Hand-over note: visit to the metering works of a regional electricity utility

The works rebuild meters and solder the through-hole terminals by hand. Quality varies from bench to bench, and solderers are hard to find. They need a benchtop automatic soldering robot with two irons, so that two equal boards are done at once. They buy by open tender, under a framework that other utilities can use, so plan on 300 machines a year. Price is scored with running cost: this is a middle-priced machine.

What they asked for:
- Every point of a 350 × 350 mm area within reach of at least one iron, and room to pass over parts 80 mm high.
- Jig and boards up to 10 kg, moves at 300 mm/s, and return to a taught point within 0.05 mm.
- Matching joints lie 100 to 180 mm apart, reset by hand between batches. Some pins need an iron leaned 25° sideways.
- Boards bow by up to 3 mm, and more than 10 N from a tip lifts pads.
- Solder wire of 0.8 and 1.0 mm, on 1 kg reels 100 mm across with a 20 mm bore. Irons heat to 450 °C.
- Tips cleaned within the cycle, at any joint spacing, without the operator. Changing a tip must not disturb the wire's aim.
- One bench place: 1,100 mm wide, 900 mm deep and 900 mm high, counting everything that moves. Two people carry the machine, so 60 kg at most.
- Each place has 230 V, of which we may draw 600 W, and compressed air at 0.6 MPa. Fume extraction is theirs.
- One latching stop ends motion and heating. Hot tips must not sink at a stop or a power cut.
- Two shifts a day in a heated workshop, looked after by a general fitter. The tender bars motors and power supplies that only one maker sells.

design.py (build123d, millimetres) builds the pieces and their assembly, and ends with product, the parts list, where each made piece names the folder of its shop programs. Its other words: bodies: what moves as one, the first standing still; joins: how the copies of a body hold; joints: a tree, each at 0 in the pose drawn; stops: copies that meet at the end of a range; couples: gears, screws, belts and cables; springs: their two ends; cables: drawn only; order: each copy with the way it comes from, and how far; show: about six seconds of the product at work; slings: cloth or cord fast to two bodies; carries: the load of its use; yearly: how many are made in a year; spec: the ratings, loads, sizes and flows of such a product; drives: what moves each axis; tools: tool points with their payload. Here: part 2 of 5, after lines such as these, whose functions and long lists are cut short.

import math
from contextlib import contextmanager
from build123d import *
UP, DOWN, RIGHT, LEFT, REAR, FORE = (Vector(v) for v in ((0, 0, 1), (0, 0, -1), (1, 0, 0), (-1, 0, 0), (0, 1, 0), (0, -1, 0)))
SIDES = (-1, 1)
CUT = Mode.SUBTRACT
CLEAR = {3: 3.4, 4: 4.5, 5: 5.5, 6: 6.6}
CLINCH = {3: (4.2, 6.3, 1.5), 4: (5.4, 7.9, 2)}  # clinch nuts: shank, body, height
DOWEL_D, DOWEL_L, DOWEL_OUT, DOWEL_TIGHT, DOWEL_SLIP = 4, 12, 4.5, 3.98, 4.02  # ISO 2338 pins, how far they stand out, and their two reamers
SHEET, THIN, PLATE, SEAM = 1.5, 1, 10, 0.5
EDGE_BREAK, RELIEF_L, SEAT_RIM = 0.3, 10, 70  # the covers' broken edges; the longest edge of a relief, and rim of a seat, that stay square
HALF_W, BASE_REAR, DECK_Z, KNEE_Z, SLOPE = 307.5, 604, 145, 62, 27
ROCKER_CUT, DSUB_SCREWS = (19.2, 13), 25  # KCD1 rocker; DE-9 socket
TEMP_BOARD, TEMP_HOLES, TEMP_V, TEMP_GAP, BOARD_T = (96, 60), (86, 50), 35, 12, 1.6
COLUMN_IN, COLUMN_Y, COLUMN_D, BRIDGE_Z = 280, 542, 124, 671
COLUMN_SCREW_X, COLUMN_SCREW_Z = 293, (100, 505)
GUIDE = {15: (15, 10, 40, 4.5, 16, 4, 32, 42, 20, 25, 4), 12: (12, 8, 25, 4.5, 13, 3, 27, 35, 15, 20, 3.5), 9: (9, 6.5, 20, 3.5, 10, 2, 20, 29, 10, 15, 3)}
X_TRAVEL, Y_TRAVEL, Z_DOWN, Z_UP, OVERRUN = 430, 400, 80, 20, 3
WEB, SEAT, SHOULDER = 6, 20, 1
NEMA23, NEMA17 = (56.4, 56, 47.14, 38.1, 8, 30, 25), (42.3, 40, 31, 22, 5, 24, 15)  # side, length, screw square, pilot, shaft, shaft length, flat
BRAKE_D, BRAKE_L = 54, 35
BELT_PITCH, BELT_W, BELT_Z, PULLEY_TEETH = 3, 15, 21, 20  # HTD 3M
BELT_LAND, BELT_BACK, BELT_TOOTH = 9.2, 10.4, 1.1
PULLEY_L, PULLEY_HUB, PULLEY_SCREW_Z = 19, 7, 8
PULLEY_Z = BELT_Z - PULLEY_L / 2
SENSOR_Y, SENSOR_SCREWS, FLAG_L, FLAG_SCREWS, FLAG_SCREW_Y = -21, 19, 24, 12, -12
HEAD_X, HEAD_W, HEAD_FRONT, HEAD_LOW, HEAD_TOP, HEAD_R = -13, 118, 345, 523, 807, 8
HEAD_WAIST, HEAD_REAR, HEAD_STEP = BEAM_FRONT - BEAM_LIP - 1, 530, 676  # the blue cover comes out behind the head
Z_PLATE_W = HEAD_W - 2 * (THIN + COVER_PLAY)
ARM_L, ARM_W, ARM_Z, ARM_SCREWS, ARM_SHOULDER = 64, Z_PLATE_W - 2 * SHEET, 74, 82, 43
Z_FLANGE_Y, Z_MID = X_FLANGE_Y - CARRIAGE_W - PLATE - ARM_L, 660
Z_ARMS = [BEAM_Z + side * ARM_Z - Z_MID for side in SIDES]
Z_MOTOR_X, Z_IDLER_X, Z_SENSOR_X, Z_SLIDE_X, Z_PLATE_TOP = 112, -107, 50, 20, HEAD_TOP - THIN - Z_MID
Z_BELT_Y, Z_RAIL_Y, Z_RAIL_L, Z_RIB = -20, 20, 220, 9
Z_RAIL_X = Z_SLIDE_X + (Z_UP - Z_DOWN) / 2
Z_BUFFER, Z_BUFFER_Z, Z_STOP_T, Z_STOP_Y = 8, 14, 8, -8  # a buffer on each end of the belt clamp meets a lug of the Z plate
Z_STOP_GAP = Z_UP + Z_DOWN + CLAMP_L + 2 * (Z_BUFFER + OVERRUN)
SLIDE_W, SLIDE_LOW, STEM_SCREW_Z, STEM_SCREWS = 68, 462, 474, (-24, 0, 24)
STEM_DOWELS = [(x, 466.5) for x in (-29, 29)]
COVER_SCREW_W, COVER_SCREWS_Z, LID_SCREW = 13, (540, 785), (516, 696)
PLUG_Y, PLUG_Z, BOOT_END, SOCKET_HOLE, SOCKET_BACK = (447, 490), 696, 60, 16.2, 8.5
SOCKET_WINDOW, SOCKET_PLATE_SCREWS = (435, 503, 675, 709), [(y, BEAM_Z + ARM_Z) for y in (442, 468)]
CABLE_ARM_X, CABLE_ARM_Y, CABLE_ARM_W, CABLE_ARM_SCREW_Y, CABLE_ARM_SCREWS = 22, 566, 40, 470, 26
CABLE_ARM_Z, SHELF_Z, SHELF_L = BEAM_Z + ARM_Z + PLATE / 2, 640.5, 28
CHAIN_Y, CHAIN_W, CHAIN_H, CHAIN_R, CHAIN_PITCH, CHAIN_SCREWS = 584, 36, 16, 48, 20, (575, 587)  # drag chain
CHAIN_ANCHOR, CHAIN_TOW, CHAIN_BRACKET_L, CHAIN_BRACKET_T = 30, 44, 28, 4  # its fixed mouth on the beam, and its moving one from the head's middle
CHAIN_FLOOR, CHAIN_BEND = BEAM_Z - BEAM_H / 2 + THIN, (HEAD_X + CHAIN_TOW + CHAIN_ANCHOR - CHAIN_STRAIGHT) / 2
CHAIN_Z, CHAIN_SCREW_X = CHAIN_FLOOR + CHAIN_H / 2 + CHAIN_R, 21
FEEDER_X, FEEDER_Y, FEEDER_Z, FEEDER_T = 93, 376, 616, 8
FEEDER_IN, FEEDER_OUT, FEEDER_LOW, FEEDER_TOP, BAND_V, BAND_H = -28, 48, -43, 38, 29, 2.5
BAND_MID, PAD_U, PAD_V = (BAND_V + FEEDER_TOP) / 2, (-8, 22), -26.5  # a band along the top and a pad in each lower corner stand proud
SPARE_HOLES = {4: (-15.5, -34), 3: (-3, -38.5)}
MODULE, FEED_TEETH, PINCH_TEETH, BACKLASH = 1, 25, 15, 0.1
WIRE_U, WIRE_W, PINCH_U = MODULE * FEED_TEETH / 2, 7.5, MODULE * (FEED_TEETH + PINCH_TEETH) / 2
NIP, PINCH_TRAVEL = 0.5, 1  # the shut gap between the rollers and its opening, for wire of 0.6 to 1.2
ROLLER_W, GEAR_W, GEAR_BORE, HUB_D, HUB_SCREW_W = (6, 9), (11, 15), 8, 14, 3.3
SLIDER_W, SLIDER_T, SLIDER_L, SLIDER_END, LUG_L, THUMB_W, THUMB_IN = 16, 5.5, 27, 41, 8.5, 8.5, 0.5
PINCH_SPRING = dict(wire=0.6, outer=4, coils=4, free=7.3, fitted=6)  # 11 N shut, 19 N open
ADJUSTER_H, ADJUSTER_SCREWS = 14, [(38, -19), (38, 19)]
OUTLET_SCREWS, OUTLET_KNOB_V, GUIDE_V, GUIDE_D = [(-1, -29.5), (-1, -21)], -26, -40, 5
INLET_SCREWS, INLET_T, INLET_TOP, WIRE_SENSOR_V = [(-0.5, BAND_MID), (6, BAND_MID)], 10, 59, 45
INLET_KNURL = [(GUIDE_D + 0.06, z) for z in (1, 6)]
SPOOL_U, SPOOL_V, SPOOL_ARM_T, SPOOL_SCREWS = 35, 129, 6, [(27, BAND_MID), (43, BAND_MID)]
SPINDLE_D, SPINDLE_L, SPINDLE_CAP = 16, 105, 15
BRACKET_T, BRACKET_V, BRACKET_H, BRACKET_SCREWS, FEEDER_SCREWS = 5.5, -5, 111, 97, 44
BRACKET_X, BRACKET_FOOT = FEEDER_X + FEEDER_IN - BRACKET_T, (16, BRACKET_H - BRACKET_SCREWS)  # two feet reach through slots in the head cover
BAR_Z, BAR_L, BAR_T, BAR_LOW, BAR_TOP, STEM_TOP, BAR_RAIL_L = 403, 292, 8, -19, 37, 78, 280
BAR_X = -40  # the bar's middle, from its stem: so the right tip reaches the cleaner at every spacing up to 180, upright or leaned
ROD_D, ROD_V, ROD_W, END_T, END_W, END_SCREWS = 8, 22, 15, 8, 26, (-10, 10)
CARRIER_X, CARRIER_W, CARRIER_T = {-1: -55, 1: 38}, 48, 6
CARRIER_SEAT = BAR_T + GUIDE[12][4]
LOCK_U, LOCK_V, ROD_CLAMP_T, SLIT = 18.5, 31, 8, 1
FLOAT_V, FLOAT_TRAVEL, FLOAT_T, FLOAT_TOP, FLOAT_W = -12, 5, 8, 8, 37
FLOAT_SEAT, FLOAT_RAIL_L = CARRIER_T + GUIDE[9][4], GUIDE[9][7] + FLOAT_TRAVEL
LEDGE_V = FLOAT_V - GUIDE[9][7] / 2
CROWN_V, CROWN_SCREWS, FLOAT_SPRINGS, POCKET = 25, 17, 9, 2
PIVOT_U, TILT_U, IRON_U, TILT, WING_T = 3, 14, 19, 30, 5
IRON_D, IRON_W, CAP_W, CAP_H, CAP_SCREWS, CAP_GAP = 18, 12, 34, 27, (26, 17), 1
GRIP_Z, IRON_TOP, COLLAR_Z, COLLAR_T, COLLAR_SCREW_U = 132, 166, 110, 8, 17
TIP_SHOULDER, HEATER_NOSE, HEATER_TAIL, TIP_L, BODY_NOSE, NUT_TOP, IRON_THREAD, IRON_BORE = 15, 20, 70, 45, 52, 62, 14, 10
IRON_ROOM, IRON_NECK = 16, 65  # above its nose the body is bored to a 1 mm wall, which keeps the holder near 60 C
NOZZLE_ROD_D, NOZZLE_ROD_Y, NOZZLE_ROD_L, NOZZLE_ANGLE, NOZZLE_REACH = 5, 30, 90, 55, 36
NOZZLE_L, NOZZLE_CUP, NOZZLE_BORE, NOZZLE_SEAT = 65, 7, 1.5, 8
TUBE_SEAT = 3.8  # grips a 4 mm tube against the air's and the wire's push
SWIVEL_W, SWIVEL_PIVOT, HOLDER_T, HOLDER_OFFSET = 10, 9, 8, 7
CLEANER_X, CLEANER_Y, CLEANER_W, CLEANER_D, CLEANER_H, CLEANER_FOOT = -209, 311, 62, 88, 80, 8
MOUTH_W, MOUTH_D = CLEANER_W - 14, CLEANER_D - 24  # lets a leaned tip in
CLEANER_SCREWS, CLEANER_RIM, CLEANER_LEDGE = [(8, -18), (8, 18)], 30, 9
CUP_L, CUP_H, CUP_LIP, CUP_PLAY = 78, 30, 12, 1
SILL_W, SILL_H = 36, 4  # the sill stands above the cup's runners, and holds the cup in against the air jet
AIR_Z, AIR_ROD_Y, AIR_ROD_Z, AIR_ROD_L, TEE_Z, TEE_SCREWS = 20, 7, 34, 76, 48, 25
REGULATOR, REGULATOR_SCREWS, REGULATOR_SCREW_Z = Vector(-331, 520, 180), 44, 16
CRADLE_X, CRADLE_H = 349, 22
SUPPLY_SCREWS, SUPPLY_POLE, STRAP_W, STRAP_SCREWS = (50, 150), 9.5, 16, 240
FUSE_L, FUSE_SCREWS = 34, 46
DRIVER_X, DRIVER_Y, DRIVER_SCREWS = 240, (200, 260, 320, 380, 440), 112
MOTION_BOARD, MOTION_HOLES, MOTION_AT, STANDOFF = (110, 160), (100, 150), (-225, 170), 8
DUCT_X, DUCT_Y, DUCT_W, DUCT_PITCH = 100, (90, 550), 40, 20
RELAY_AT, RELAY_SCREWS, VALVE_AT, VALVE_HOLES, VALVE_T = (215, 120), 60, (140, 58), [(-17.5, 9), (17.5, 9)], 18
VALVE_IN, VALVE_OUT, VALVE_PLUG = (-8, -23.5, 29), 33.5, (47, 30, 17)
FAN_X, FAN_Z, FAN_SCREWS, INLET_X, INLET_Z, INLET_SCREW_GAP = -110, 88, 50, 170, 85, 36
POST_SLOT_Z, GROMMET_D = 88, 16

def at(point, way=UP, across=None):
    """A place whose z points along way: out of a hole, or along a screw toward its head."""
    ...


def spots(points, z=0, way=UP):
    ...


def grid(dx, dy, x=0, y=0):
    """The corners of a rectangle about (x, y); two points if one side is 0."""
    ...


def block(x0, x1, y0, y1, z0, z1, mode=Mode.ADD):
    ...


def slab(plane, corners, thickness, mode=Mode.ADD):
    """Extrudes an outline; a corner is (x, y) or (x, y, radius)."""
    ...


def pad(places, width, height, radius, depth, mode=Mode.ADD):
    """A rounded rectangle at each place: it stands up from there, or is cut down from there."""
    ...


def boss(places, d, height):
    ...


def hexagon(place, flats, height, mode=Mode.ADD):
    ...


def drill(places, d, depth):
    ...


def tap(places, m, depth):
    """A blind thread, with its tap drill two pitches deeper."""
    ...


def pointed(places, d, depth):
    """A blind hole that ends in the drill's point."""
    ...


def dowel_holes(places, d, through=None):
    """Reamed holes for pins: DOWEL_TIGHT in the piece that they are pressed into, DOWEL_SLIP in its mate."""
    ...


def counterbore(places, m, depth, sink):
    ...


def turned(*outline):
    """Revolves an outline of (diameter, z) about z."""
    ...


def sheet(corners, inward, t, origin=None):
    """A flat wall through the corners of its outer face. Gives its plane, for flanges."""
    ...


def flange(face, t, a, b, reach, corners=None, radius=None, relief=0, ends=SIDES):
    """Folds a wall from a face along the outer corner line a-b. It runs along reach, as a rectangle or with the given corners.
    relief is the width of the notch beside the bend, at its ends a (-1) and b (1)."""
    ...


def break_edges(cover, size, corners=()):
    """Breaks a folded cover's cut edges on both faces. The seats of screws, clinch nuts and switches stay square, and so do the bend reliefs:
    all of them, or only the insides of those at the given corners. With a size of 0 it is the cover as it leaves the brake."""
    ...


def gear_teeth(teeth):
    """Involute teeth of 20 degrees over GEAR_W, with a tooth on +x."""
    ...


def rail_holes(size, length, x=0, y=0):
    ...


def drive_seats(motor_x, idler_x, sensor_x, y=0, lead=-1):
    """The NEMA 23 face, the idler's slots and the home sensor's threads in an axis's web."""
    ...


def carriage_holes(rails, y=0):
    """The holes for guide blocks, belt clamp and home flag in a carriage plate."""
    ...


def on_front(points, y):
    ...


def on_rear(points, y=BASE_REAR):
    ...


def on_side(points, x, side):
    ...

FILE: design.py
def make_cable_arm():  # leads the head's cables into the beam, and tows the drag chain
    with BuildPart() as arm:
        (a, b), (c, d) = (CABLE_ARM_X + side * CABLE_ARM_W / 2 for side in SIDES), (CHAIN_TOW + 2, CHAIN_TOW + CHAIN_BRACKET_L)
        y, knee, low = CABLE_ARM_Y - CABLE_ARM_SCREW_Y, HEAD_REAR + 3 - CABLE_ARM_SCREW_Y, SHELF_Z - CABLE_ARM_Z
        top = sheet([(u, v, SHEET) for u, v in ((a, -8), (b, -8), (b, knee), (d, y - 14), (d, y), (c, y), (c, y - 5), (a, knee))], DOWN, SHEET)
        leg = flange(top, SHEET, (c, y, SHEET), (d, y, SHEET), DOWN * (SHEET - low))
        flange(Plane(leg.origin + FORE * SHEET, z_dir=REAR), SHEET, (c, y - SHEET, low), (d, y - SHEET, low), REAR * SHELF_L)
        drill(spots([(CHAIN_TOW + CHAIN_SCREW_X, v - CABLE_ARM_SCREW_Y) for v in CHAIN_SCREWS], low + SHEET), CLEAR[3], SHEET)
        drill(spots(grid(CABLE_ARM_SCREWS, 0, CABLE_ARM_X), SHEET), CLEAR[4], SHEET)
        pad(spots(grid(18, 0, CABLE_ARM_X, knee - 16) + grid(22, 0, b, y - 17), SHEET), 2.5, 6, 0.5, SHEET, CUT)  # for cable ties
    return arm.part


# ---------------------------------------------------------------- Head

BRACKET_SCREWS_Z = [FEEDER_Z + BRACKET_V + side * BRACKET_SCREWS / 2 for side in SIDES]
LID_TOP_SCREWS = grid(Z_PLATE_W - Z_RIB, 0, 0, Z_FLANGE_Y - SEAT / 2)


def make_z_plate():
    with BuildPart() as plate:
        low, half, near, far = Z_ARMS[0] - PLATE / 2, Z_PLATE_W / 2, Z_RAIL_Y - Z_RIB, Z_RAIL_Y + Z_RIB
        block(low, Z_PLATE_TOP, -half, half, 0, WEB)
        stops = [Z_RAIL_X - Z_STOP_GAP / 2 - Z_STOP_T, Z_RAIL_X + Z_STOP_GAP / 2]
        lugs = [c for x in stops for c in ((x, near, 3.5), (x, Z_STOP_Y), (x + Z_STOP_T, Z_STOP_Y), (x + Z_STOP_T, near, 3.5))]
        slab(Plane.XY, [(low, near), *lugs, (Z_PLATE_TOP, near), (Z_PLATE_TOP, far), (low, far)], SEAT)  # the rail's seat, with both stops
        for side in SIDES:
            block(low, Z_PLATE_TOP, side * (half - Z_RIB), side * half, 0, SEAT)
            drill([at((z - Z_MID, side * half, COVER_SCREW_W), REAR * side) for z in (*BRACKET_SCREWS_Z, *COVER_SCREWS_Z)], 4, Z_RIB)
        drive_seats(Z_MOTOR_X, Z_IDLER_X, Z_SENSOR_X, Z_BELT_Y, 1)
        tap(spots(rail_holes(15, Z_RAIL_L, Z_RAIL_X, Z_RAIL_Y), SEAT), 3, 7.5)
        tap(on_side([(x, Z_FLANGE_Y - y) for x, y in LID_TOP_SCREWS], Z_PLATE_TOP, 1), 3, 6)
        drill(spots([p for x in Z_ARMS for p in grid(0, ARM_SCREWS, x)], WEB), CLEAR[5], WEB)
        dowel_holes(spots([(Z_ARMS[1], 0)], WEB), DOWEL_SLIP, WEB)
        pad(spots([(Z_ARMS[0], 0)], WEB), DOWEL_SLIP + 1.5, DOWEL_SLIP, DOWEL_D, WEB, CUT)  # the lower pin only clocks it
    return plate.part


def make_z_slide():
    with BuildPart() as slide:
        middle = Z_MID + Z_SLIDE_X
        half = [(SLIDE_LOW - middle, SLIDE_W / 2), (-53, SLIDE_W / 2, 6), (-53, 44, 3), (45, 44, 3)]
        slab(Plane.XY, [(c[0], -c[1], *c[2:]) for c in half] + half[::-1], PLATE)
        carriage_holes([Z_RAIL_Y], Z_BELT_Y)
        drill(spots([(STEM_SCREW_Z - middle, y) for y in STEM_SCREWS], PLATE), 5, PLATE)
        dowel_holes(spots([(z - middle, x) for x, z in STEM_DOWELS], PLATE), DOWEL_TIGHT, PLATE)
    return slide.part


def socket_window(side):
    """The opening that cover and lid leave round the sockets."""
    front, rear, low, top = SOCKET_WINDOW
    pad(on_side([((front + rear) / 2, (low + top) / 2)], side * HEAD_W / 2, side), rear - front, top - low, 0.5, THIN, CUT)


def make_head_cover(edge=EDGE_BREAK):  # slides off forward, and leaves feeders, sockets and cables where they are
    with BuildPart() as cover:
        x = HEAD_W / 2
        front = sheet([(-x, HEAD_FRONT, HEAD_LOW), (x, HEAD_FRONT, HEAD_LOW), (x, HEAD_FRONT, HEAD_TOP), (-x, HEAD_FRONT, HEAD_TOP)], REAR, THIN)
        for side in SIDES:
            flange(front, THIN, (side * x, HEAD_FRONT, HEAD_LOW), (side * x, HEAD_FRONT, HEAD_TOP), REAR * (HEAD_WAIST - HEAD_FRONT), radius=HEAD_R - THIN)
            drill(on_side([(Z_FLANGE_Y - COVER_SCREW_W, z) for z in COVER_SCREWS_Z], side * x, side), 5, THIN)
            reach = HEAD_WAIST - Z_FLANGE_Y + COVER_SCREW_W + BRACKET_FOOT[0] / 2 + 1
            pad(on_side([(HEAD_WAIST, z) for z in BRACKET_SCREWS_Z], side * x, side), 2 * reach, BRACKET_FOOT[1] + 2, 2, THIN, CUT)
            socket_window(side)
        chin = x - HEAD_R - 3
        flange(front, THIN, (-chin, HEAD_FRONT, HEAD_LOW), (chin, HEAD_FRONT, HEAD_LOW), REAR * 30, relief=THIN)
        break_edges(cover, edge)
    return cover.part


def make_head_lid(edge=EDGE_BREAK):  # top and back of the head; it lifts off over the brake and the cables
    with BuildPart() as lid:
        half, inset = HEAD_W / 2, THIN + SEAM
        x, root = half - inset, half - 2.5 * THIN
        slab(Plane.XY.offset(HEAD_TOP - THIN), [(-x, HEAD_FRONT + inset, HEAD_R - inset), (x, HEAD_FRONT + inset, HEAD_R - inset), (x, HEAD_REAR), (-x, HEAD_REAR)], THIN)
        top = Plane((0, HEAD_WAIST, HEAD_TOP), z_dir=DOWN)
        outline = [(side * half, HEAD_REAR, z) for side, z in ((-1, HEAD_TOP), (1, HEAD_TOP), (1, HEAD_STEP), (-1, HEAD_STEP))]
        back = flange(top, THIN, (-root, HEAD_REAR, HEAD_TOP), (root, HEAD_REAR, HEAD_TOP), DOWN * (HEAD_TOP - HEAD_STEP), outline, relief=2 * THIN)
        for side in SIDES:
            outline = [(side * half, y, z) for y, z in ((HEAD_REAR, HEAD_STEP), (HEAD_REAR, HEAD_TOP), (HEAD_WAIST + SEAM, HEAD_TOP), (HEAD_WAIST + SEAM, HEAD_STEP))]
            flange(back, THIN, outline[0], (side * half, HEAD_REAR, HEAD_TOP - 2.5 * THIN), FORE * (HEAD_REAR - HEAD_WAIST), outline, relief=THIN / 2)
            socket_window(side)
            drill(on_side([LID_SCREW], side * half, side), 5.5, THIN)
        drill(spots(LID_TOP_SCREWS, HEAD_TOP), 3.8, THIN)
        pad(on_rear([(CABLE_ARM_X, HEAD_STEP)], HEAD_REAR), CABLE_ARM_W + 6, 66, 5, THIN, CUT)
        pad(on_rear([(0, HEAD_TOP - 20 - 9 * k) for k in range(5)], HEAD_REAR), 70, 4, 4, THIN, CUT)
        break_edges(lid, edge)
    return lid.part


def make_socket_plate():  # one on each side of the upper head arm
    with BuildPart() as plate:
        front, rear, low, top = SOCKET_WINDOW[0] - 1, LID_SCREW[0] + 9, SOCKET_WINDOW[2] - 1, SOCKET_WINDOW[3] + 4
        slab(Plane.XY.offset(-SHEET / 2), [(front, low, 2), (rear, low, 2), (rear, top, 2), (front, top, 2)], SHEET)
        drill(spots([(y, PLUG_Z) for y in PLUG_Y], SHEET / 2), SOCKET_HOLE, SHEET)  # GX16 sockets
        drill(spots(SOCKET_PLATE_SCREWS, SHEET / 2), CLEAR[4], SHEET)
        drill(spots([LID_SCREW], SHEET / 2), CLINCH[4][0], SHEET)
    return plate.part


# ---------------------------------------------------------------- Wire feeders

def make_feeder_bracket():
    with BuildPart() as bracket:
        screw, foot = Z_FLANGE_Y - COVER_SCREW_W - FEEDER_Y, BRACKET_X - Z_PLATE_W / 2
        pad(spots([(screw / 2 + 3, 0)]), screw + 10, BRACKET_H, 2, BRACKET_T)
        pad(spots(grid(0, BRACKET_SCREWS, screw), -foot), *BRACKET_FOOT, 2, foot)
        drill(spots(grid(0, BRACKET_SCREWS, screw), BRACKET_T), CLEAR[4], BRACKET_T + foot)
        counterbore(spots(grid(0, FEEDER_SCREWS, FEEDER_T / 2), 0, DOWN), 3, BRACKET_T, 3)
    return bracket.part


def make_right_feeder_plate():
    with BuildPart() as plate:
        slab(Plane.XY.offset(-FEEDER_T), [(FEEDER_IN, FEEDER_LOW, 4), (FEEDER_OUT, FEEDER_LOW, 4), (FEEDER_OUT, FEEDER_TOP, 4), (FEEDER_IN, FEEDER_TOP, 4)], FEEDER_T + BAND_H)
        block(FEEDER_IN, FEEDER_OUT, PAD_V, BAND_V, 0, BAND_H, CUT)
        block(*PAD_U, FEEDER_LOW, PAD_V, 0, BAND_H, CUT)
        for m, place in SPARE_HOLES.items():
            drill(spots([place], BAND_H), m, FEEDER_T + BAND_H)
        drill(spots([(0, 0)]), NEMA17[3] + 0.1, FEEDER_T)  # NEMA 17 face
        counterbore(spots(grid(NEMA17[2], NEMA17[2])), 3, FEEDER_T, 3.5)
        drill(spots([(u, v) for u in (FEEDER_IN + 6, SPOOL_SCREWS[1][0]) for v in (FEEDER_LOW + 6, BAND_MID)], BAND_H), 3, FEEDER_T + BAND_H)
        drill(spots(ADJUSTER_SCREWS), 4, FEEDER_T)
        drill(spots(OUTLET_SCREWS), 3, FEEDER_T)
        drill(spots(INLET_SCREWS, BAND_H), CLEAR[3], FEEDER_T + BAND_H)
        tap(spots(SPOOL_SCREWS[:1], -FEEDER_T, DOWN), 3, 7)
        tap(on_side(grid(FEEDER_SCREWS, 0, BRACKET_V, -FEEDER_T / 2), FEEDER_IN, -1), 3, 6.5)
    return plate.part


def make_left_feeder_plate():
    with BuildPart() as plate:
        add(make_right_feeder_plate())
        mirror(about=Plane.YZ, mode=Mode.REPLACE)
    return plate.part


def roller_rim(teeth):
    """The knurled rim of a roller, half the nip under its gear's pitch circle."""
    return [(MODULE * teeth - NIP, w) for w in ROLLER_W]


def make_feed_roller():  # its spigot is 0.03 tight in the gear, and bored out so that it can't close on the shaft
    with BuildPart() as roller:
        bore, spigot = NEMA17[4], GEAR_BORE + 0.03
        turned((bore, 0.5), (HUB_D, 0.5), (HUB_D, ROLLER_W[0]), *roller_rim(FEED_TEETH), (HUB_D, ROLLER_W[1]), (HUB_D, GEAR_W[0]),
               (spigot, GEAR_W[0]), (spigot, GEAR_W[1] - 0.6), (spigot - 0.6, GEAR_W[1]), (bore + 0.2, GEAR_W[1]), (bore + 0.2, GEAR_W[0] - 1), (bore, GEAR_W[0] - 1))
        drill(on_side([(0, HUB_SCREW_W)], HUB_D / 2, 1), 3, HUB_D / 2)
    return roller.part


def make_pinch_roller():
    with BuildPart() as roller:
        turned((GEAR_BORE, ROLLER_W[0]), *roller_rim(PINCH_TEETH), (GEAR_BORE + 3, ROLLER_W[1]), (GEAR_BORE + 3, GEAR_W[0]), (GEAR_BORE, GEAR_W[0]))
    return roller.part


def make_gear(teeth):
    with BuildPart() as gear:
        gear_teeth(teeth)
        drill(spots([(0, 0)], GEAR_W[1]), GEAR_BORE, GEAR_W[1])
    return gear.part


def make_feed_gear():
    return make_gear(FEED_TEETH)


def make_pinch_gear():
    return make_gear(PINCH_TEETH)


def make_pinch_slider():
    with BuildPart() as slider:
        pad(spots([(SLIDER_END - SLIDER_L / 2, 0)]), SLIDER_L, SLIDER_W - 0.1, 2.5, SLIDER_T)
        pad(spots([(SLIDER_END - LUG_L / 2, 0)]), LUG_L, 10, 2, ADJUSTER_H - 1)
        drill(spots([(PINCH_U, 0)], SLIDER_T), 3, SLIDER_T)
        pointed(on_side([(0, THUMB_W)], SLIDER_END, 1), 4.3, THUMB_IN + PINCH_SPRING["fitted"])  # the spring's pocket
    return slider.part


def make_adjuster_block():  # the ends of its window stop the slider's lug
    with BuildPart() as adjuster:
        mouth, end, window = PINCH_U + 10, SLIDER_END + PINCH_TRAVEL, LUG_L + PINCH_TRAVEL
        block(mouth, FEEDER_OUT, -26, 26, 0, ADJUSTER_H)
        pad(spots([(mouth, 0)], SLIDER_T + 0.1), 2 * (end - mouth), SLIDER_W, 2.5, SLIDER_T + 0.1, CUT)
        pad(spots([(end - window / 2, 0)], ADJUSTER_H), window, 12, 2.5, ADJUSTER_H, CUT)
        counterbore(spots(ADJUSTER_SCREWS, ADJUSTER_H), 4, ADJUSTER_H, 4.5)
        drill(on_side([(0, THUMB_W)], FEEDER_OUT, 1), 4, FEEDER_OUT - end)
    return adjuster.part


def make_outlet_block():
    with BuildPart() as outlet:
        pad(spots([(6, OUTLET_KNOB_V)], -WIRE_W), 24, 20, 1, 2 * WIRE_W)
        drill(spots(OUTLET_SCREWS, WIRE_W), CLEAR[3], 2 * WIRE_W)
        drill(on_front([(WIRE_U, 0)], OUTLET_KNOB_V - 10), GUIDE_D, 20)
        drill(spots([(WIRE_U, OUTLET_KNOB_V)], WIRE_W), 3, 2 * WIRE_W)
    return outlet.part


def make_outlet_guide():  # takes the 4 mm feed tube
    with BuildPart() as guide:
        stem = GUIDE_D - 0.05
        turned((TUBE_SEAT, -22), (11, -22), (12, -21.5), (12, 0), (stem, 0), (stem, 26), (3.5, 29), (2.5, 29), (2.5, -10), (TUBE_SEAT, -10))
    return guide.part


def make_inlet_block():
    with BuildPart() as inlet:
        slab(Plane.XY.offset(-INLET_T / 2), [(-5, BAND_V), (21, BAND_V), (21, INLET_TOP, 2), (2, INLET_TOP, 3), (-5, INLET_TOP - 7, 3)], INLET_T)
        drill(spots(INLET_SCREWS, INLET_T / 2), 3, INLET_T)
        pointed(on_front([(WIRE_U, 0)], BAND_V), GUIDE_D, 8)
        drill(on_rear([(WIRE_U, 0)], INLET_TOP), 2.5, INLET_TOP - BAND_V)
        drill(on_side([(WIRE_SENSOR_V, 0)], -5, -1), 4, 12)  # the wire sensor looks across the bore and out at the far side
        drill(on_side([(WIRE_SENSOR_V, 0)], 21, 1), CLEAR[4], 14)
    return inlet.part


def make_inlet_guide():  # knurled, and 0.06 tight in the inlet block
    with BuildPart() as guide:
        d = INLET_KNURL[0][0]
        turned((2.5, -17), (3.5, -17), (d, -14), (d, 7.5), (d - 1, 8), (2.5, 8))
    return guide.part


def make_spool_arm():
    with BuildPart() as arm:
        low = BAND_V - 3
        block(-13, 13, low, SPOOL_V, 0, SPOOL_ARM_T)
        boss(spots([(0, SPOOL_V)]), 26, SPOOL_ARM_T)
        pad(spots([(0, 80)], SPOOL_ARM_T), 13, 35, 13, SPOOL_ARM_T, CUT)
        drill(spots([(0, SPOOL_V)], SPOOL_ARM_T), CLEAR[5], SPOOL_ARM_T)
        drill(spots([(u - SPOOL_U, v) for u, v in SPOOL_SCREWS], SPOOL_ARM_T), CLEAR[3], SPOOL_ARM_T)
    return arm.part


def make_spool_spindle():
    with BuildPart() as spindle:
        boss([at((0, 0, 0))], SPINDLE_D, SPINDLE_L)
        chamfer(spindle.edges().filter_by(GeomType.CIRCLE), 0.5)
        tap([at((0, 0, SPINDLE_L)), at((0, 0, 0), DOWN)], 5, 10)
    return spindle.part


def make_spindle_cap():
    with BuildPart() as cap:
        boss([at((0, 0, 0))], SPINDLE_D + 1, SPINDLE_CAP)
        chamfer(cap.edges().filter_by(GeomType.CIRCLE), 1)
        counterbore([at((0, 0, SPINDLE_CAP))], 5, SPINDLE_CAP, 7)
    return cap.part


# ---------------------------------------------------------------- Crossbar and iron holders

def make_crossbar():
    with BuildPart() as bar:
        left, right = (BAR_X + side * BAR_L / 2 for side in SIDES)
        stem = [(SLIDE_W / 2, BAR_TOP, 4.5), (SLIDE_W / 2, STEM_TOP), (-SLIDE_W / 2, STEM_TOP), (-SLIDE_W / 2, BAR_TOP, 4.5)]
        slab(Plane.XY, [(right, BAR_LOW), (right, BAR_TOP), *stem, (left, BAR_TOP), (left, BAR_LOW)], BAR_T)
        counterbore(spots([(x, STEM_SCREW_Z - BAR_Z) for x in STEM_SCREWS], BAR_T), 5, BAR_T, 5)
        drill(spots(rail_holes(12, BAR_RAIL_L, BAR_X), BAR_T), 3, BAR_T)
        dowel_holes(spots([(x, z - BAR_Z) for x, z in STEM_DOWELS], 0, DOWN), DOWEL_SLIP)
        for side in SIDES:
            tap(on_side([(v, BAR_T / 2) for v in END_SCREWS], BAR_X + side * BAR_L / 2, side), 4, 9.5)
    return bar.part


def make_bar_end():
    with BuildPart() as end:
        block(-END_T / 2, END_T / 2, BAR_LOW, BAR_TOP, 0, END_W)
        fillet(end.edges().filter_by(Axis.X), 1)
        drill(on_side([(ROD_V, ROD_W)], END_T / 2, 1), ROD_D + 0.1, END_T)
        drill(on_side([(v, BAR_T / 2) for v in END_SCREWS], END_T / 2, 1), CLEAR[4], END_T)
        drill(spots([(0, ROD_V)], END_W), 3, END_W - ROD_W)
    return end.part


def make_rod(d, length):
    with BuildPart() as rod:
        boss([at((0, 0, 0))], d, length)
    return rod.part


def make_lock_rod():
    return make_rod(ROD_D, BAR_L + 2 * END_T)


def make_nozzle_rod():
    return make_rod(NOZZLE_ROD_D, NOZZLE_ROD_L)


def make_cleaner_rod():
    return make_rod(NOZZLE_ROD_D, AIR_ROD_L)


FLOAT_RAIL_HOLES = [(0, v) for v, _ in rail_holes(9, FLOAT_RAIL_L, LEDGE_V + FLOAT_RAIL_L / 2)]


def make_iron_carrier():
    with BuildPart() as carrier:
        half = [(FLOAT_W / 2, LEDGE_V - 5, 3), (FLOAT_W / 2, -4, 4.5), (CARRIER_W / 2, 4), (CARRIER_W / 2, BAR_TOP, 1)]
        slab(Plane.XY, half + [(-c[0], *c[1:]) for c in half[::-1]], CARRIER_T)
        block(-10, 10, LEDGE_V - 5, LEDGE_V, 0, FLOAT_SEAT - 2)  # the float's lower stop
        counterbore(spots(grid(*GUIDE[12][8:10]), CARRIER_T), 3, CARRIER_T, 3)
        counterbore(spots(grid(2 * LOCK_U, 0, 0, LOCK_V), CARRIER_T), 4, CARRIER_T, 2)
        drill(spots(FLOAT_RAIL_HOLES + grid(CROWN_SCREWS, 0, 0, LOCK_V), CARRIER_T), 3, CARRIER_T)
    return carrier.part


def make_rod_clamp():  # the carrier's screw draws it shut on the lock rod
    with BuildPart() as clamp:
        x, top = CARRIER_SEAT - ROD_W, BAR_TOP - ROD_V
        slab(Plane.XY.offset(-ROD_CLAMP_T / 2), [(-x, -x, 4), (x, -x, 4), (x, top), (-x, top)], ROD_CLAMP_T)
        drill(spots([(0, 0)], ROD_CLAMP_T / 2), ROD_D + 0.05, ROD_CLAMP_T)
        block(-SLIT / 2, SLIT / 2, 0, top, -ROD_CLAMP_T, ROD_CLAMP_T, CUT)
        drill(on_side([(LOCK_V - ROD_V, 0)], x, 1), CLEAR[4], x)
        drill(on_side([(LOCK_V - ROD_V, 0)], -x, -1), 4, x)
    return clamp.part


def make_spring_block():
    with BuildPart() as crown:
        front = FLOAT_SEAT + FLOAT_T
        block(-12.5, 12.5, CROWN_V, LOCK_V + 4, CARRIER_T, front)
        block(-7, 7, LEDGE_V + FLOAT_RAIL_L, CROWN_V, CARRIER_T, FLOAT_SEAT - 2)  # the float's upper stop
        fillet(crown.edges().filter_by(Axis.Z).filter_by_position(Axis.Y, CROWN_V, CROWN_V).filter_by_position(Axis.X, -7, 7), 2.5)
        counterbore(spots(grid(CROWN_SCREWS, 0, 0, LOCK_V), front), 3, front, 3.5)
        drill(on_front(grid(FLOAT_SPRINGS, 0, 0, FLOAT_SEAT + FLOAT_T / 2), CROWN_V), 5.5, POCKET)
    return crown.part


def make_float_plate():
    with BuildPart() as plate:
        block(-FLOAT_W / 2, FLOAT_W / 2, -14, FLOAT_TOP - FLOAT_V, 0, FLOAT_T)
        fillet(plate.edges().filter_by(Axis.Z), 1)
        counterbore(spots(grid(*GUIDE[9][9:7:-1]), FLOAT_T), 3, FLOAT_T, 4.5)
        drill(spots(grid(2 * PIVOT_U, 0) + grid(2 * TILT_U, 0), FLOAT_T), 4, FLOAT_T)
        drill(on_rear(grid(FLOAT_SPRINGS, 0, 0, FLOAT_T / 2), FLOAT_TOP - FLOAT_V), 5.5, POCKET)
    return plate.part


def make_iron_bracket():
    """Half of the iron's clamp, about the iron's axis, with a wing that turns on one screw and is locked by a second."""
    with BuildPart() as bracket:
        pivot, wing = -IRON_U - PIVOT_U, WING_T - IRON_W
        block(-CAP_W / 2, CAP_W / 2, -CAP_H / 2, CAP_H / 2, -IRON_W, -CAP_GAP / 2)
        block(-IRON_U - TILT_U - 5, 0, -CAP_H / 2, CAP_H / 2, -IRON_W, wing)
        drill([at((0, CAP_H / 2, 0), REAR)], IRON_D, CAP_H)
        drill(spots(grid(*CAP_SCREWS)), 3, IRON_W)
        drill(spots([(pivot, 0)], wing), 4.3, WING_T)
        with BuildSketch(Plane.XY.offset(wing)):
            SlotArc(Edge.make_circle(TILT_U - PIVOT_U, Plane((pivot, 0, 0)), 180 - TILT, 180 + TILT), 4.3)
        extrude(amount=-WING_T, dir=UP, mode=CUT)
    return bracket.part


def make_iron_cap():
    with BuildPart() as cap:
        block(-CAP_W / 2, CAP_W / 2, -CAP_H / 2, CAP_H / 2, CAP_GAP / 2, IRON_W)
        drill([at((0, CAP_H / 2, 0), REAR)], IRON_D, CAP_H)
        counterbore(spots(grid(*CAP_SCREWS), IRON_W), 3, IRON_W, 3.5)
    return cap.part


def make_iron_body():
    with BuildPart() as body:
        m, shoulder = IRON_THREAD, NUT_TOP + 1
        turned((IRON_BORE, BODY_NOSE), (m - 1.4, BODY_NOSE), (m, BODY_NOSE + 0.7), (m, shoulder - 2), (m - 1.6, shoulder - 2), (m - 1.6, shoulder),
               (IRON_D - 1, shoulder), (IRON_D, shoulder + 0.5), (IRON_D, IRON_TOP - 0.3), (IRON_D - 0.6, IRON_TOP),
               (IRON_ROOM, IRON_TOP), (IRON_ROOM, IRON_NECK + 1.1), (IRON_BORE, IRON_NECK))
    return body.part


def make_tip_nut():  # draws the tip onto the heater, and the heater's flange onto the body
    with BuildPart() as nut:
        turned((7.5, 13), (10, 13), (12, 16), (12, 38), (19, 41), (19, NUT_TOP - 1), (17, NUT_TOP), (IRON_THREAD, NUT_TOP), (IRON_THREAD, 50),
               (IRON_THREAD - 1, 50), (IRON_THREAD - 1, 47), (9.8, 47), (9.8, TIP_SHOULDER + 2), (7.5, TIP_SHOULDER + 2))
    return nut.part


def make_nozzle_collar():
    with BuildPart() as collar:
        with BuildSketch(Plane.XY.offset(-COLLAR_T / 2)) as outline:
            Circle(IRON_D / 2 + 2.5)
            Rectangle(48, 13)
            with Locations((0, -NOZZLE_ROD_Y / 2 - 4)):
                Rectangle(11, NOZZLE_ROD_Y + 8)
            fillet(outline.vertices(), 2.5)
            Circle(IRON_D / 2, mode=CUT)
            Rectangle(48, SLIT, align=(Align.MIN, Align.CENTER), mode=CUT)
        extrude(amount=COLLAR_T)
        drill(spots([(0, -NOZZLE_ROD_Y)], COLLAR_T / 2), NOZZLE_ROD_D + 0.05, COLLAR_T)
        drill(on_front([(0, 0)], -NOZZLE_ROD_Y - 8), 3, 8)
        drill(on_front([(COLLAR_SCREW_U, 0)], -6.5), CLEAR[3], 6.5)
        drill(on_rear([(COLLAR_SCREW_U, 0)], 6.5), 3, 6.5)
    return collar.part


def make_swivel():  # one thumb screw shuts it on its rod and locks the nozzle holder to its side
    with BuildPart() as swivel:
        half = SWIVEL_W / 2
        slab(Plane.XY.offset(-half), [(-half, -SWIVEL_PIVOT - half, 1), (half, -SWIVEL_PIVOT - half, 1), (half, 4.5, 3), (-half, 4.5, 3)], SWIVEL_W)
        drill(spots([(0, 0)], half), NOZZLE_ROD_D + 0.05, SWIVEL_W)
        block(-SLIT / 2, SLIT / 2, -SWIVEL_PIVOT - half, 0, -half, half, CUT)
        drill(on_side([(-SWIVEL_PIVOT, 0)], half, 1), CLEAR[3], half)
        drill(on_side([(-SWIVEL_PIVOT, 0)], -half, -1), 3, half)
    return swivel.part

def make_nozzle_holder():
    with BuildPart() as holder:
        slab(Plane.XY.offset(-HOLDER_T / 2), [(-5, -5, 3), (5, -5, 3), (5, HOLDER_OFFSET + 6.5, 1), (-5, HOLDER_OFFSET + 6.5, 1)], HOLDER_T)
        drill(spots([(0, 0)], HOLDER_T / 2), CLEAR[3], HOLDER_T)
        drill(on_side([(HOLDER_OFFSET, 0)], 5, 1), 4.1, 10)
        drill(on_rear([(0, 0)], HOLDER_OFFSET + 6.5), 3, 6.5)
    return holder.part


def make_nozzle():  # for solder wire at the irons and for air at the cleaner; takes a 4 mm tube
    with BuildPart() as nozzle:
        cup, seat = NOZZLE_L - 14, NOZZLE_L - NOZZLE_SEAT
        throat = seat - (TUBE_SEAT - NOZZLE_BORE) / 2  # the seat ends in a funnel, which leads the wire from the tube into the bore
        turned((NOZZLE_BORE, 0), (2.5, 0), (2.5, 12), (4, 18), (4, cup), (NOZZLE_CUP, cup + 2), (NOZZLE_CUP, NOZZLE_L),
               (TUBE_SEAT, NOZZLE_L), (TUBE_SEAT, seat), (NOZZLE_BORE, throat))
    return nozzle.part


# ---------------------------------------------------------------- Cleaner, regulator bracket, cradle and boards

def make_cleaner_foot():
    with BuildPart() as foot:
        pad(spots([(0, 0)], -CLEANER_FOOT), CLEANER_W + 2, CLEANER_D + 2, 1, CLEANER_FOOT)
        drill(spots(CLEANER_SCREWS), CLEAR[4], CLEANER_FOOT)
    return foot.part


def make_cleaner_tray():  # floor and front of the box, its low sides, and its low back with the cup's sill
    with BuildPart() as tray:
        x, y = CLEANER_W / 2 - SHEET, CLEANER_D / 2
        wide, top, notch = CLEANER_W / 2, CLEANER_H - SHEET, 2.5 * SHEET
        floor = sheet([(-wide, -y, 0), (wide, -y, 0), (wide, y, 0), (-wide, y, 0)], UP, SHEET)
        half = [(x - SEAM, 0), (x - SEAM, CLEANER_RIM + SEAM), (x, CLEANER_RIM + SEAM), (x, top - SHEET), (x - SHEET, top)]
        back = [(x - SEAM, 0), (x - SEAM, CLEANER_RIM), (SILL_W / 2, CLEANER_RIM), (SILL_W / 2, CLEANER_RIM + SHEET + SILL_H)]
        for side in SIDES:
            edge = half if side < 0 else back
            outline = [(u, side * y, z) for u, z in edge + [(-u, z) for u, z in edge[::-1]]]
            flange(floor, SHEET, (notch - wide, side * y, 0), (wide - notch, side * y, 0), UP * top, outline, relief=notch)
            outline = [(side * wide, v, z) for v, z in ((-y, 0), (y, 0), (y, CLEANER_RIM), (-y, CLEANER_RIM))]
            flange(floor, SHEET, (side * wide, notch - y, 0), (side * wide, y - notch, 0), UP * CLEANER_RIM, outline, relief=notch)
        drill(spots(CLEANER_SCREWS, SHEET), CLEAR[4], SHEET)
        drill(on_front([(0, AIR_Z)], -y), 12.2, SHEET)  # M12 bulkhead union
        drill(on_rear([(0, AIR_Z)], y), GROMMET_D / 2, SHEET)
        drill(on_front(grid(TEE_SCREWS, 0, 0, TEE_Z), -y), CLINCH[3][0], SHEET)
    return tray.part


def make_cleaner_hood():  # top and sides of the box
    with BuildPart() as hood:
        x, y = CLEANER_W / 2, CLEANER_D / 2
        top = sheet([(-x, -y, CLEANER_H), (x, -y, CLEANER_H), (x, y, CLEANER_H), (-x, y, CLEANER_H)], DOWN, SHEET)
        for side in SIDES:
            wall = flange(top, SHEET, (side * x, -y, CLEANER_H), (side * x, y, CLEANER_H), DOWN * (CLEANER_H - CLEANER_RIM))
            flange(wall, SHEET, (side * x, 2 - y, CLEANER_RIM), (side * x, y, CLEANER_RIM), LEFT * (side * CLEANER_LEDGE), relief=2, ends=[-1])  # the dross cup's runner
        pad(spots([(0, 0)], CLEANER_H), MOUTH_W, MOUTH_D, 4, SHEET, CUT)
    return hood.part


def make_dross_cup():  # a drawer above the air tube: it closes the back of the box, and is lifted over the sill and pulled out there by its lip
    with BuildPart() as cup:
        x, y, notch, top = CLEANER_W / 2 - SHEET - CUP_PLAY, CUP_L / 2, 2.5 * THIN, CLEANER_H - CLEANER_RIM - 2 * SHEET - SILL_H - CUP_PLAY
        floor, end = sheet([(-x, -y, 0), (x, -y, 0), (x, y, 0), (-x, y, 0)], UP, THIN), x - THIN - SEAM
        for side, height in zip(SIDES, (CUP_H, top)):
            outline = [(side * x, v, z) for v, z in ((-y, 0), (y, 0), (y, CUP_H), (-y, CUP_H))]
            flange(floor, THIN, (side * x, notch - y, 0), (side * x, y - notch, 0), UP * CUP_H, outline, relief=notch)
            outline = [(u, side * y, z) for u, z in ((-end, 0), (end, 0), (end, height), (-end, height))]
            flange(floor, THIN, (notch - x, side * y, 0), (x - notch, side * y, 0), UP * height, outline, relief=notch)
        flange(Plane((0, y - THIN, CUP_H), z_dir=REAR), THIN, (-end, y - THIN, top), (end, y - THIN, top), REAR * CUP_LIP)
    return cup.part


def make_rod_bracket():
    with BuildPart() as bracket:
        half = [(6, AIR_ROD_Z - TEE_Z), (6, -4, 2.5), (18, -4, 1), (18, 4, 1)]
        slab(Plane.XY, half + [(-c[0], *c[1:]) for c in half[::-1]], 2 * AIR_ROD_Y)
        counterbore(spots(grid(TEE_SCREWS, 0), 2 * AIR_ROD_Y), 3, 2 * AIR_ROD_Y, 3)
        drill(on_rear([(0, AIR_ROD_Y)], 4), NOZZLE_ROD_D + 0.05, 4 + TEE_Z - AIR_ROD_Z)
        drill(spots([(0, -8)], 2 * AIR_ROD_Y), 3, AIR_ROD_Y)
    return bracket.part


def make_regulator_bracket():
    with BuildPart() as bracket:
        wall, y = -HALF_W - REGULATOR.X, REGULATOR_SCREWS / 2 + 7
        shelf = sheet([(-20, -y, 0), (wall, -y, 0), (wall, y, 0), (-20, y, 0)], UP, SHEET)
        flange(shelf, SHEET, (wall, -y, 0), (wall, y, 0), UP * (REGULATOR_SCREW_Z + 7))
        drill(spots([(0, 0)], SHEET), 28.5, SHEET)
        drill(on_side(grid(REGULATOR_SCREWS, 0, 0, REGULATOR_SCREW_Z), wall, 1), CLEAR[4], SHEET)
    return bracket.part


def make_cradle_half():  # two of them gird the right column and hold the pendant by its neck
    with BuildPart() as cradle:
        inner, outer, z = COLUMN_IN - 2 * SHEET - COLUMN_SCREW_X, CRADLE_X - COLUMN_SCREW_X, CRADLE_H / 2
        band = sheet([(inner, 0, -z), (outer, 0, -z), (outer, 0, z), (inner, 0, z)], REAR, SHEET)
        flange(band, SHEET, (inner, 0, -z), (inner, 0, z), REAR * (COLUMN_D / 2 + 1))
        flange(band, SHEET, (outer, 0, -z), (outer, 0, z), REAR * 36)
        heel = HALF_W + 0.3 - COLUMN_SCREW_X
        for side in SIDES:  # two tabs, whose heels on the column keep it from turning; the pendant rests on the upper one
            outline = [(x, y, side * z) for x, y in ((heel, 0), (outer - 5, 0), (outer - 5, 22), (outer - 32, 22), (outer - 32, 8), (heel, 8))]
            flange(band, SHEET, *outline[:2], REAR * 22, outline, relief=SHEET)
        drill(on_front([(0, 0)], 0), CLEAR[4], SHEET)
    return cradle.part


def make_board(size, holes):
    with BuildPart() as board:
        pad(spots([(0, 0)]), *size, 2, BOARD_T)
        drill(spots(grid(*holes), BOARD_T), 3.2, BOARD_T)
    return board.part


def make_motion_board():
    return make_board(MOTION_BOARD, MOTION_HOLES)


def make_temperature_board():
    return make_board(TEMP_BOARD, TEMP_HOLES)


# ---------------------------------------------------------------- Standard parts

def make_cap_screw(m, length):  # ISO 4762
    head, key = {3: (5.5, 2.5), 4: (7, 3), 5: (8.5, 4), 6: (10, 5)}[m]
    with BuildPart() as screw:
        turned((0, -length), (0.8 * m, -length), (m, 0.1 * m - length), (m, 0), (head, 0), (head, 0.9 * m), (0.9 * head, m), (0, m))
        hexagon(at((0, 0, m)), key, -0.55 * m, CUT)
    return screw.part


def make_button_screw(m, length):  # ISO 7380
    head, high, key = 1.9 * m, 0.55 * m, {3: 2, 4: 2.5}[m]
    with BuildPart() as screw:
        with BuildSketch(Plane.XZ):
            with BuildLine():
                Polyline((0.4 * m, high), (0, high), (0, -length), (m / 2, -length), (m / 2, 0), (head / 2, 0), (head / 2, 0.15 * high))
                RadiusArc((head / 2, 0.15 * high), (0.4 * m, high), -m)
            make_face()
        revolve(axis=Axis.Z)
        hexagon(at((0, 0, high)), key, -0.6 * high, CUT)
    return screw.part


def make_set_screw(m, length):  # ISO 4026
    with BuildPart() as screw:
        turned((0, -length), (0.7 * m, -length), (m, 0.15 * m - length), (m, 0), (0, 0))
        hexagon(at((0, 0, 0)), m / 2, -m / 2, CUT)
    return screw.part


def make_round(*outline):
    with BuildPart() as part:
        turned(*outline)
    return part.part


def make_ring(bore, d, length):
    return make_round((bore, 0), (d, 0), (d, length), (bore, length))


def make_studded(d, height, m, length):
    """A rubber foot or buffer, or a thumb screw's head, on its thread."""
    return make_round((0, -length), (m, -length), (m, 0), (d, 0), (d, height - d / 20), (0.9 * d, height), (0, height))


def make_grommet(hole, bore, panel):
    lip = hole + 4
    return make_round((bore, -panel - 2), (lip, -panel - 2), (lip, -panel), (hole, -panel), (hole, 0), (lip, 0), (lip, 2), (bore, 2))


def make_dowel_pin():  # ISO 2338
    return make_round((0, 0), (DOWEL_D - 0.8, 0), (DOWEL_D, 0.4), (DOWEL_D, DOWEL_L - 0.4), (DOWEL_D - 0.8, DOWEL_L), (0, DOWEL_L))


def make_clinch_nut(m):
    shank, d, height = CLINCH[m]
    return make_round((m, -0.9), (shank, -0.9), (shank, 0), (d, 0), (d, height), (m, height))


def make_nut(m, flats, height):
    with BuildPart() as nut:
        hexagon(at((0, 0, 0)), flats, height)
        drill([at((0, 0, height))], m, height)
    return nut.part


def make_standoff(flats, height, stud):  # M3, male and female
    with BuildPart() as standoff:
        hexagon(at((0, 0, 0)), flats, height)
        boss([at((0, 0, -stud))], 3, stud)
        drill([at((0, 0, height))], 3, 0.75 * height)
    return standoff.part


def make_shoulder_screw():  # 4 x 10, M3
    with BuildPart() as screw:
        turned((0, -5), (3, -5), (3, 0), (3.97, 0), (3.97, 10), (7, 10), (7, 13), (0, 13))
        hexagon(at((0, 0, 13)), 2, -2, CUT)
    return screw.part


def rail_bar(size, length, play, mode):
    w, h = GUIDE[size][0] / 2 + play, GUIDE[size][1]
    half = [(w, 0), (w, 0.45 * h), (w - 1, 0.58 * h), (w - 1, 0.68 * h), (w, 0.8 * h), (w, h + play)]
    slab(Plane.YZ.offset(-length / 2), half + [(-y, z) for y, z in half[::-1]], length, mode)


def make_rail(size, length):
    with BuildPart() as rail:
        rail_bar(size, length, 0, Mode.ADD)
        holes = spots(rail_holes(size, length), GUIDE[size][1])
        drill(holes, 3.5, GUIDE[size][1])
        drill(holes, 6, GUIDE[size][3])
    return rail.part


def make_guide_block(size):
    height, gap, width, length, dx, dy, deep = GUIDE[size][4:]
    with BuildPart() as carriage:
        block(-0.32 * length, 0.32 * length, -width / 2, width / 2, gap, height)
        block(-length / 2, length / 2, 0.4 - width / 2, width / 2 - 0.4, gap, height - 0.5)  # end caps with wipers
        rail_bar(size, length, 0.05, CUT)
        drill(spots(grid(dx, dy), height), 3, deep)
    return carriage.part


def make_stepper(frame):
    side, length, screws, pilot, shaft, *_ = frame
    with BuildPart() as motor:
        block(-side / 2, side / 2, -side / 2, side / 2, -length, 0)
        chamfer(motor.edges().filter_by(Axis.Z), 4)
        boss([at((0, 0, 0))], pilot, 1.6)
        drill([at((0, 0, 1.6))], shaft + 0.1, length - 1)
        drill([at((0, 0, -8))], round(0.62 * side) + 0.4, length - 18)  # the stator's bore
        block(-side / 2 - 5, -side / 2, -8, 8, 2 - length, 10 - length)  # keyed lead socket
        if frame == NEMA23:
            drill(spots(grid(screws, screws)), 5.1, 5)
            pad(spots(grid(screws + 10, screws + 10), -5), 19.6, 19.6, 4.8, length, CUT)
        else:
            drill(spots(grid(screws, screws)), 3, 4.5)
    return motor.part


def make_brake_motor():  # springs shut the brake on the rear shaft, and its coil opens it
    with BuildPart() as motor:
        add(make_stepper(NEMA23))
        boss([at((0, 0, -NEMA23[1]), DOWN)], BRAKE_D, BRAKE_L)
    return motor.part


def make_rotor(frame):
    side, length, _, _, shaft, reach, flat = frame
    core = round(0.62 * side)
    with BuildPart() as rotor:
        turned((0, 3 - length), (shaft, 3 - length), (shaft, 10.1 - length), (core, 10.1 - length), (core, -8.1), (shaft, -8.1), (shaft, reach - 0.4), (shaft - 0.8, reach), (0, reach))
        block(shaft / 2 - 0.5, shaft, -shaft, shaft, reach - flat, reach, CUT)
    return rotor.part


def toothed_drum():
    with BuildSketch(Plane.XY.offset(PULLEY_Z)) as teeth:
        Circle(BELT_LAND)
        with PolarLocations(BELT_LAND - 0.25, PULLEY_TEETH, 180 / PULLEY_TEETH):
            Circle(1, mode=CUT)
    extrude(teeth.sketch, amount=PULLEY_L)
    boss([at((0, 0, PULLEY_Z)), at((0, 0, PULLEY_Z + PULLEY_L - 1.2))], 23, 1.2)


def make_drive_pulley():
    with BuildPart() as pulley:
        toothed_drum()
        boss([at((0, 0, PULLEY_Z - PULLEY_HUB))], 16, PULLEY_HUB)
        drill([at((0, 0, PULLEY_Z + PULLEY_L))], NEMA23[4], PULLEY_L + PULLEY_HUB)
        drill([at((8, 0, PULLEY_SCREW_Z), RIGHT), at((0, 8, PULLEY_SCREW_Z), REAR)], 3, 8)
    return pulley.part


def make_idler_pulley():
    with BuildPart() as pulley:
        toothed_drum()
        drill([at((0, 0, PULLEY_Z + PULLEY_L))], 11.5, PULLEY_L)
        drill([at((0, 0, PULLEY_Z + PULLEY_L)), at((0, 0, PULLEY_Z), DOWN)], 12.985, 4)  # 695 bearing seats, N7
    return pulley.part


def make_belt(motor_x, idler_x, carriage_x):
    """The teeth of both straight runs are drawn, in step with the grip; those on the pulleys are left out"""
    centres, first = motor_x - idler_x, 1 + (carriage_x - idler_x + BELT_PITCH / 2 - 1) % BELT_PITCH
    with BuildPart() as belt:
        with BuildSketch():
            SlotCenterToCenter(centres, 2 * BELT_BACK)
            with BuildLine():
                teeth = [-centres / 2 + first + k * BELT_PITCH for k in range(round(centres / BELT_PITCH) - 1)]
                for side in SIDES:
                    Polyline((-centres / 2, side * BELT_LAND), *[(x + u, side * (BELT_LAND - v)) for x in teeth for u, v in ((-0.9, 0), (-0.5, BELT_TOOTH), (0.5, BELT_TOOTH), (0.9, 0))], (centres / 2, side * BELT_LAND))
                    ThreePointArc((side * centres / 2, -BELT_LAND), (side * (centres / 2 + BELT_LAND), 0), (side * centres / 2, BELT_LAND))
            make_face(mode=CUT)
        extrude(amount=BELT_W / 2, both=True)
    return belt.part


def make_drag_chain():
    """From the floor of the beam round to the cable arm; its links are drawn as one"""
    with BuildPart() as chain:
        mouth, near, far = HEAD_X + CHAIN_TOW, CHAIN_Y - CHAIN_W / 2, CHAIN_Y + CHAIN_W / 2
        for wall, mode in ((0, Mode.ADD), (2, CUT)):
            with BuildSketch(Plane.XZ.offset(-CHAIN_Y)):
                with Locations((CHAIN_BEND + X_TRAVEL / 2, CHAIN_Z)):
                    SlotCenterToCenter(X_TRAVEL, 2 * (CHAIN_R - wall) + CHAIN_H)
                    SlotCenterToCenter(X_TRAVEL, 2 * (CHAIN_R + wall) - CHAIN_H, mode=CUT)
            extrude(amount=CHAIN_W / 2 - wall, both=True, mode=mode)
        block(CHAIN_ANCHOR, X_TRAVEL, near, far, CHAIN_FLOOR, CHAIN_Z, CUT)
        block(mouth, X_TRAVEL, near, far, CHAIN_Z, BRIDGE_Z, CUT)
        bend = Pos(CHAIN_BEND, CHAIN_Y, CHAIN_Z)
        links = [bend * Rot(0, -22.5 * k, 0) for k in range(9)]
        links += [Pos(x, 0, 0) * link for link, end in ((links[0], mouth), (links[-1], CHAIN_ANCHOR)) for x in range(CHAIN_PITCH, round(end - CHAIN_BEND) - 7, CHAIN_PITCH)]
        pad([link * Pos(0, 0, CHAIN_R + CHAIN_H) for link in links], CHAIN_PITCH / 2, CHAIN_W - 5, 0, 2 * CHAIN_H, CUT)
    return chain.part


def make_chain_bracket():
    with BuildPart() as bracket:
        block(0, CHAIN_BRACKET_L, -CHAIN_W / 2, CHAIN_W / 2, 0, CHAIN_BRACKET_T)
        drill(spots([(CHAIN_SCREW_X, y - CHAIN_Y) for y in CHAIN_SCREWS], CHAIN_BRACKET_T), 3, CHAIN_BRACKET_T)
    return bracket.part


def make_home_sensor():
    with BuildPart() as sensor:
        pad(spots([(0, 0)]), SENSOR_SCREWS + 7, 13, 2, 3)
        block(-3.5, 3.5, -6.5, 6.5, 0, 18)
        block(-4, 4, -2.5, 2.5, 8, 18, CUT)
        drill(spots(grid(SENSOR_SCREWS, 0), 3), 3.2, 3)
    return sensor.part


def make_supply(length, width, height):
    with BuildPart() as supply:
        block(-width / 2, width / 2, -length / 2, length / 2, 0, height)
        block(2 - width / 2, width / 2 - 2, -length / 2, 17 - length / 2, 8, height, CUT)
        block(-44, 44, 2 - length / 2, 17 - length / 2, 8, 20)  # terminal strip
        pad(spots([(SUPPLY_POLE * (k - 4.5), 9.5 - length / 2) for k in range(10)], 20), 1.2, 15, 0, 4)
        pad(spots([(8 * k, y) for k in range(-5, 6) for y in (-50, -10)], height), 3, 30, 0, 1, CUT)
        drill(spots([(0, 60)], height), 56, 1)
        drill(spots(grid(*SUPPLY_SCREWS), 0, DOWN), 4, 5.5)
    return supply.part


def make_driver():
    with BuildPart() as driver:
        block(-59, 59, -17, 17, 0, 4)
        block(-51, 51, -17, 17, 0, 64)
        pad(spots([(8 * k, 14) for k in range(-5, 6)], 64), 5, 6, 0, 60, CUT)  # cooling fins
        drill(spots(grid(DRIVER_SCREWS, 0), 4), CLEAR[4], 4)
    return driver.part


def make_driver_plug():
    with BuildPart() as plug:
        block(-45, 45, -8, 4, 0, 11)
        drill(on_front([(5.08 * (k - 7.5), 6) for k in range(16)], -8), 3, 1)
    return plug.part


def make_relay():
    with BuildPart() as relay:
        pad(spots([(0, 0)]), 20, RELAY_SCREWS + 9, 3, 2)
        pad(spots([(0, 0)]), 34, 50, 2, 36)
        drill(spots(grid(0, RELAY_SCREWS), 2), CLEAR[4], 2)
    return relay.part


def make_fuse():  # holder and blade fuse in one
    with BuildPart() as holder:
        pad(spots([(0, 0)]), 14, FUSE_SCREWS + 8, 2, 2)
        pad(spots([(0, 0)]), 14, FUSE_L, 0, 21)
        pad(spots([(0, 0)], 21), 5, 19, 1, 6)
        drill(spots(grid(0, FUSE_SCREWS), 2), CLEAR[3], 2)
    return holder.part


def make_valve():  # drawn in one with its fittings
    with BuildPart() as valve:
        face, spool, (x, y, mouth) = 13.5, VALVE_T / 2, VALVE_IN
        block(-27, 34, -face, face, 0, VALVE_T)
        block(34, 60, -13, 13, 0.5, VALVE_T - 0.5)  # coil
        boss([at((60, 0, spool), RIGHT)], 14, 8)
        block(39, 55, 13, 38.5, 1, VALVE_PLUG[2])  # form C plug
        boss([at((x, -face, spool), FORE), at((-x, -face, spool), FORE)], 11, 10)  # supply port; silencer in the exhaust
        boss([at((x, y, 2))], 12, mouth - 2)  # push-in elbow for the 6 mm tube
        boss([at((0, face, spool), REAR)], 10, VALVE_OUT - face)  # push-in fitting for the 4 mm tube
        drill(spots(VALVE_HOLES, VALVE_T), 3.3, VALVE_T)
    return valve.part


def make_duct():
    with BuildPart() as duct:
        half, length = DUCT_W / 2, DUCT_Y[1] - DUCT_Y[0]
        block(-half, half, 0, length, 0, DUCT_W)
        block(1.2 - half, half - 1.2, 0, length, 1.2, DUCT_W - 1.2, CUT)
        pad(on_side([(DUCT_PITCH * (k + 0.5), half + 1) for k in range(length // DUCT_PITCH)], half, 1), 10, 32, 0, DUCT_W, CUT)
    return duct.part


def make_fan():
    with BuildPart() as fan:
        pad(spots([(0, 0)]), 60, 60, 4, 25)
        drill(spots([(0, 0)], 25), 57, 25)
        boss(spots([(0, 0)], 2), 26, 23)
        block(-29, 29, -2, 2, 22, 25)
        block(-2, 2, -29, 29, 22, 25)
        with Locations(*[Rot(0, 0, k * 360 / 7) * Pos(19, 0, 11) * Rot(45, 0, 0) for k in range(7)]):
            Box(16, 15, 1)
        drill(spots(grid(FAN_SCREWS, FAN_SCREWS), 25), 4, 25)
    return fan.part


def make_mains_inlet():
    with BuildPart() as inlet:
        pad(spots([(0, 0)]), 44, 36, 6, 3)
        pad(spots([(0, 0)], -24), 27, 31, 1.5, 24)
        slab(Plane.XY.offset(-13), [(-12, -3), (12, -3), (12, 8), (7, 13), (-7, 13), (-12, 8)], 16, CUT)
        pad(spots([(-7, 3), (0, 7), (7, 3)], -13), 2, 4, 0, 13)
        pad(spots([(0, -10)], 3), 22, 8, 1, 1, CUT)  # fuse drawer
        drill(spots(grid(INLET_SCREW_GAP, 0), 3), CLEAR[3], 3)
    return inlet.part


def make_rocker_case():
    with BuildPart() as case:
        x, y = ROCKER_CUT[0] / 2 - 0.1, ROCKER_CUT[1] / 2 - 0.1
        pad(spots([(0, 0)]), 21, 15, 1, 2)
        half = [(x, 0), (x, -SHEET), (x + 0.6, -SHEET), (x, -8), (x, -12.5)]
        slab(Plane.XZ.offset(-y), half + [(-u, z) for u, z in half[::-1]], 2 * y)
        pad(spots(grid(2 * x - 2.6, 0), -0.5), 1, 2 * y, 0, 10, CUT)  # frees the snap arms
        pad(spots([(0, 0)], 2), 14, 10, 0, 5, CUT)
        pad(spots([(0, 0), (7, 0)], -19), 0.8, 4.8, 0, 6.5)  # the contact lies between these two tabs
    return case.part


def make_rocker():
    with BuildPart() as rocker:
        slab(Plane.XZ.offset(-4.9), [(-6.9, -3), (6.9, -3), (6.9, 5.5), (0, 3.2), (-6.9, 2.6)], 9.8)
    return rocker.part


def make_button_body(d):
    bezel, face, depth = {16: (18, 12, 26), 19: (22, 14.5, 30)}[d]
    with BuildPart() as button:
        turned((0, -depth), (d, -depth), (d, 0), (bezel, 0), (bezel, 0.8), (bezel - 2, 2), (face + 0.2, 2), (face + 0.2, -2), (face + 1.6, -2), (face + 1.6, -3), (0, -3))
        pad(spots(grid(6, 0), -depth - 7), 0.5, 2.8, 0, 7)
    return button.part


def make_button(face):
    return make_round((0, 0), (face + 1.5, 0), (face + 1.5, 1), (face, 1), (face, 5), (face - 1, 5.3), (0, 5.3))


def make_stop_body():  # with the yellow plate under its palm head
    with BuildPart() as stop:
        add(make_button_body(16))
        turned((17, 0), (46, 0), (46, 0.8), (17, 0.8))
    return stop.part


def make_stop_button():  # low enough for the shell's frame to slide over it
    return make_round((0, 0), (13.5, 0), (13.5, 1), (12, 1), (12, 13), (38, 13), (40, 14), (40, 20), (34, 24), (20, 26), (0, 26))
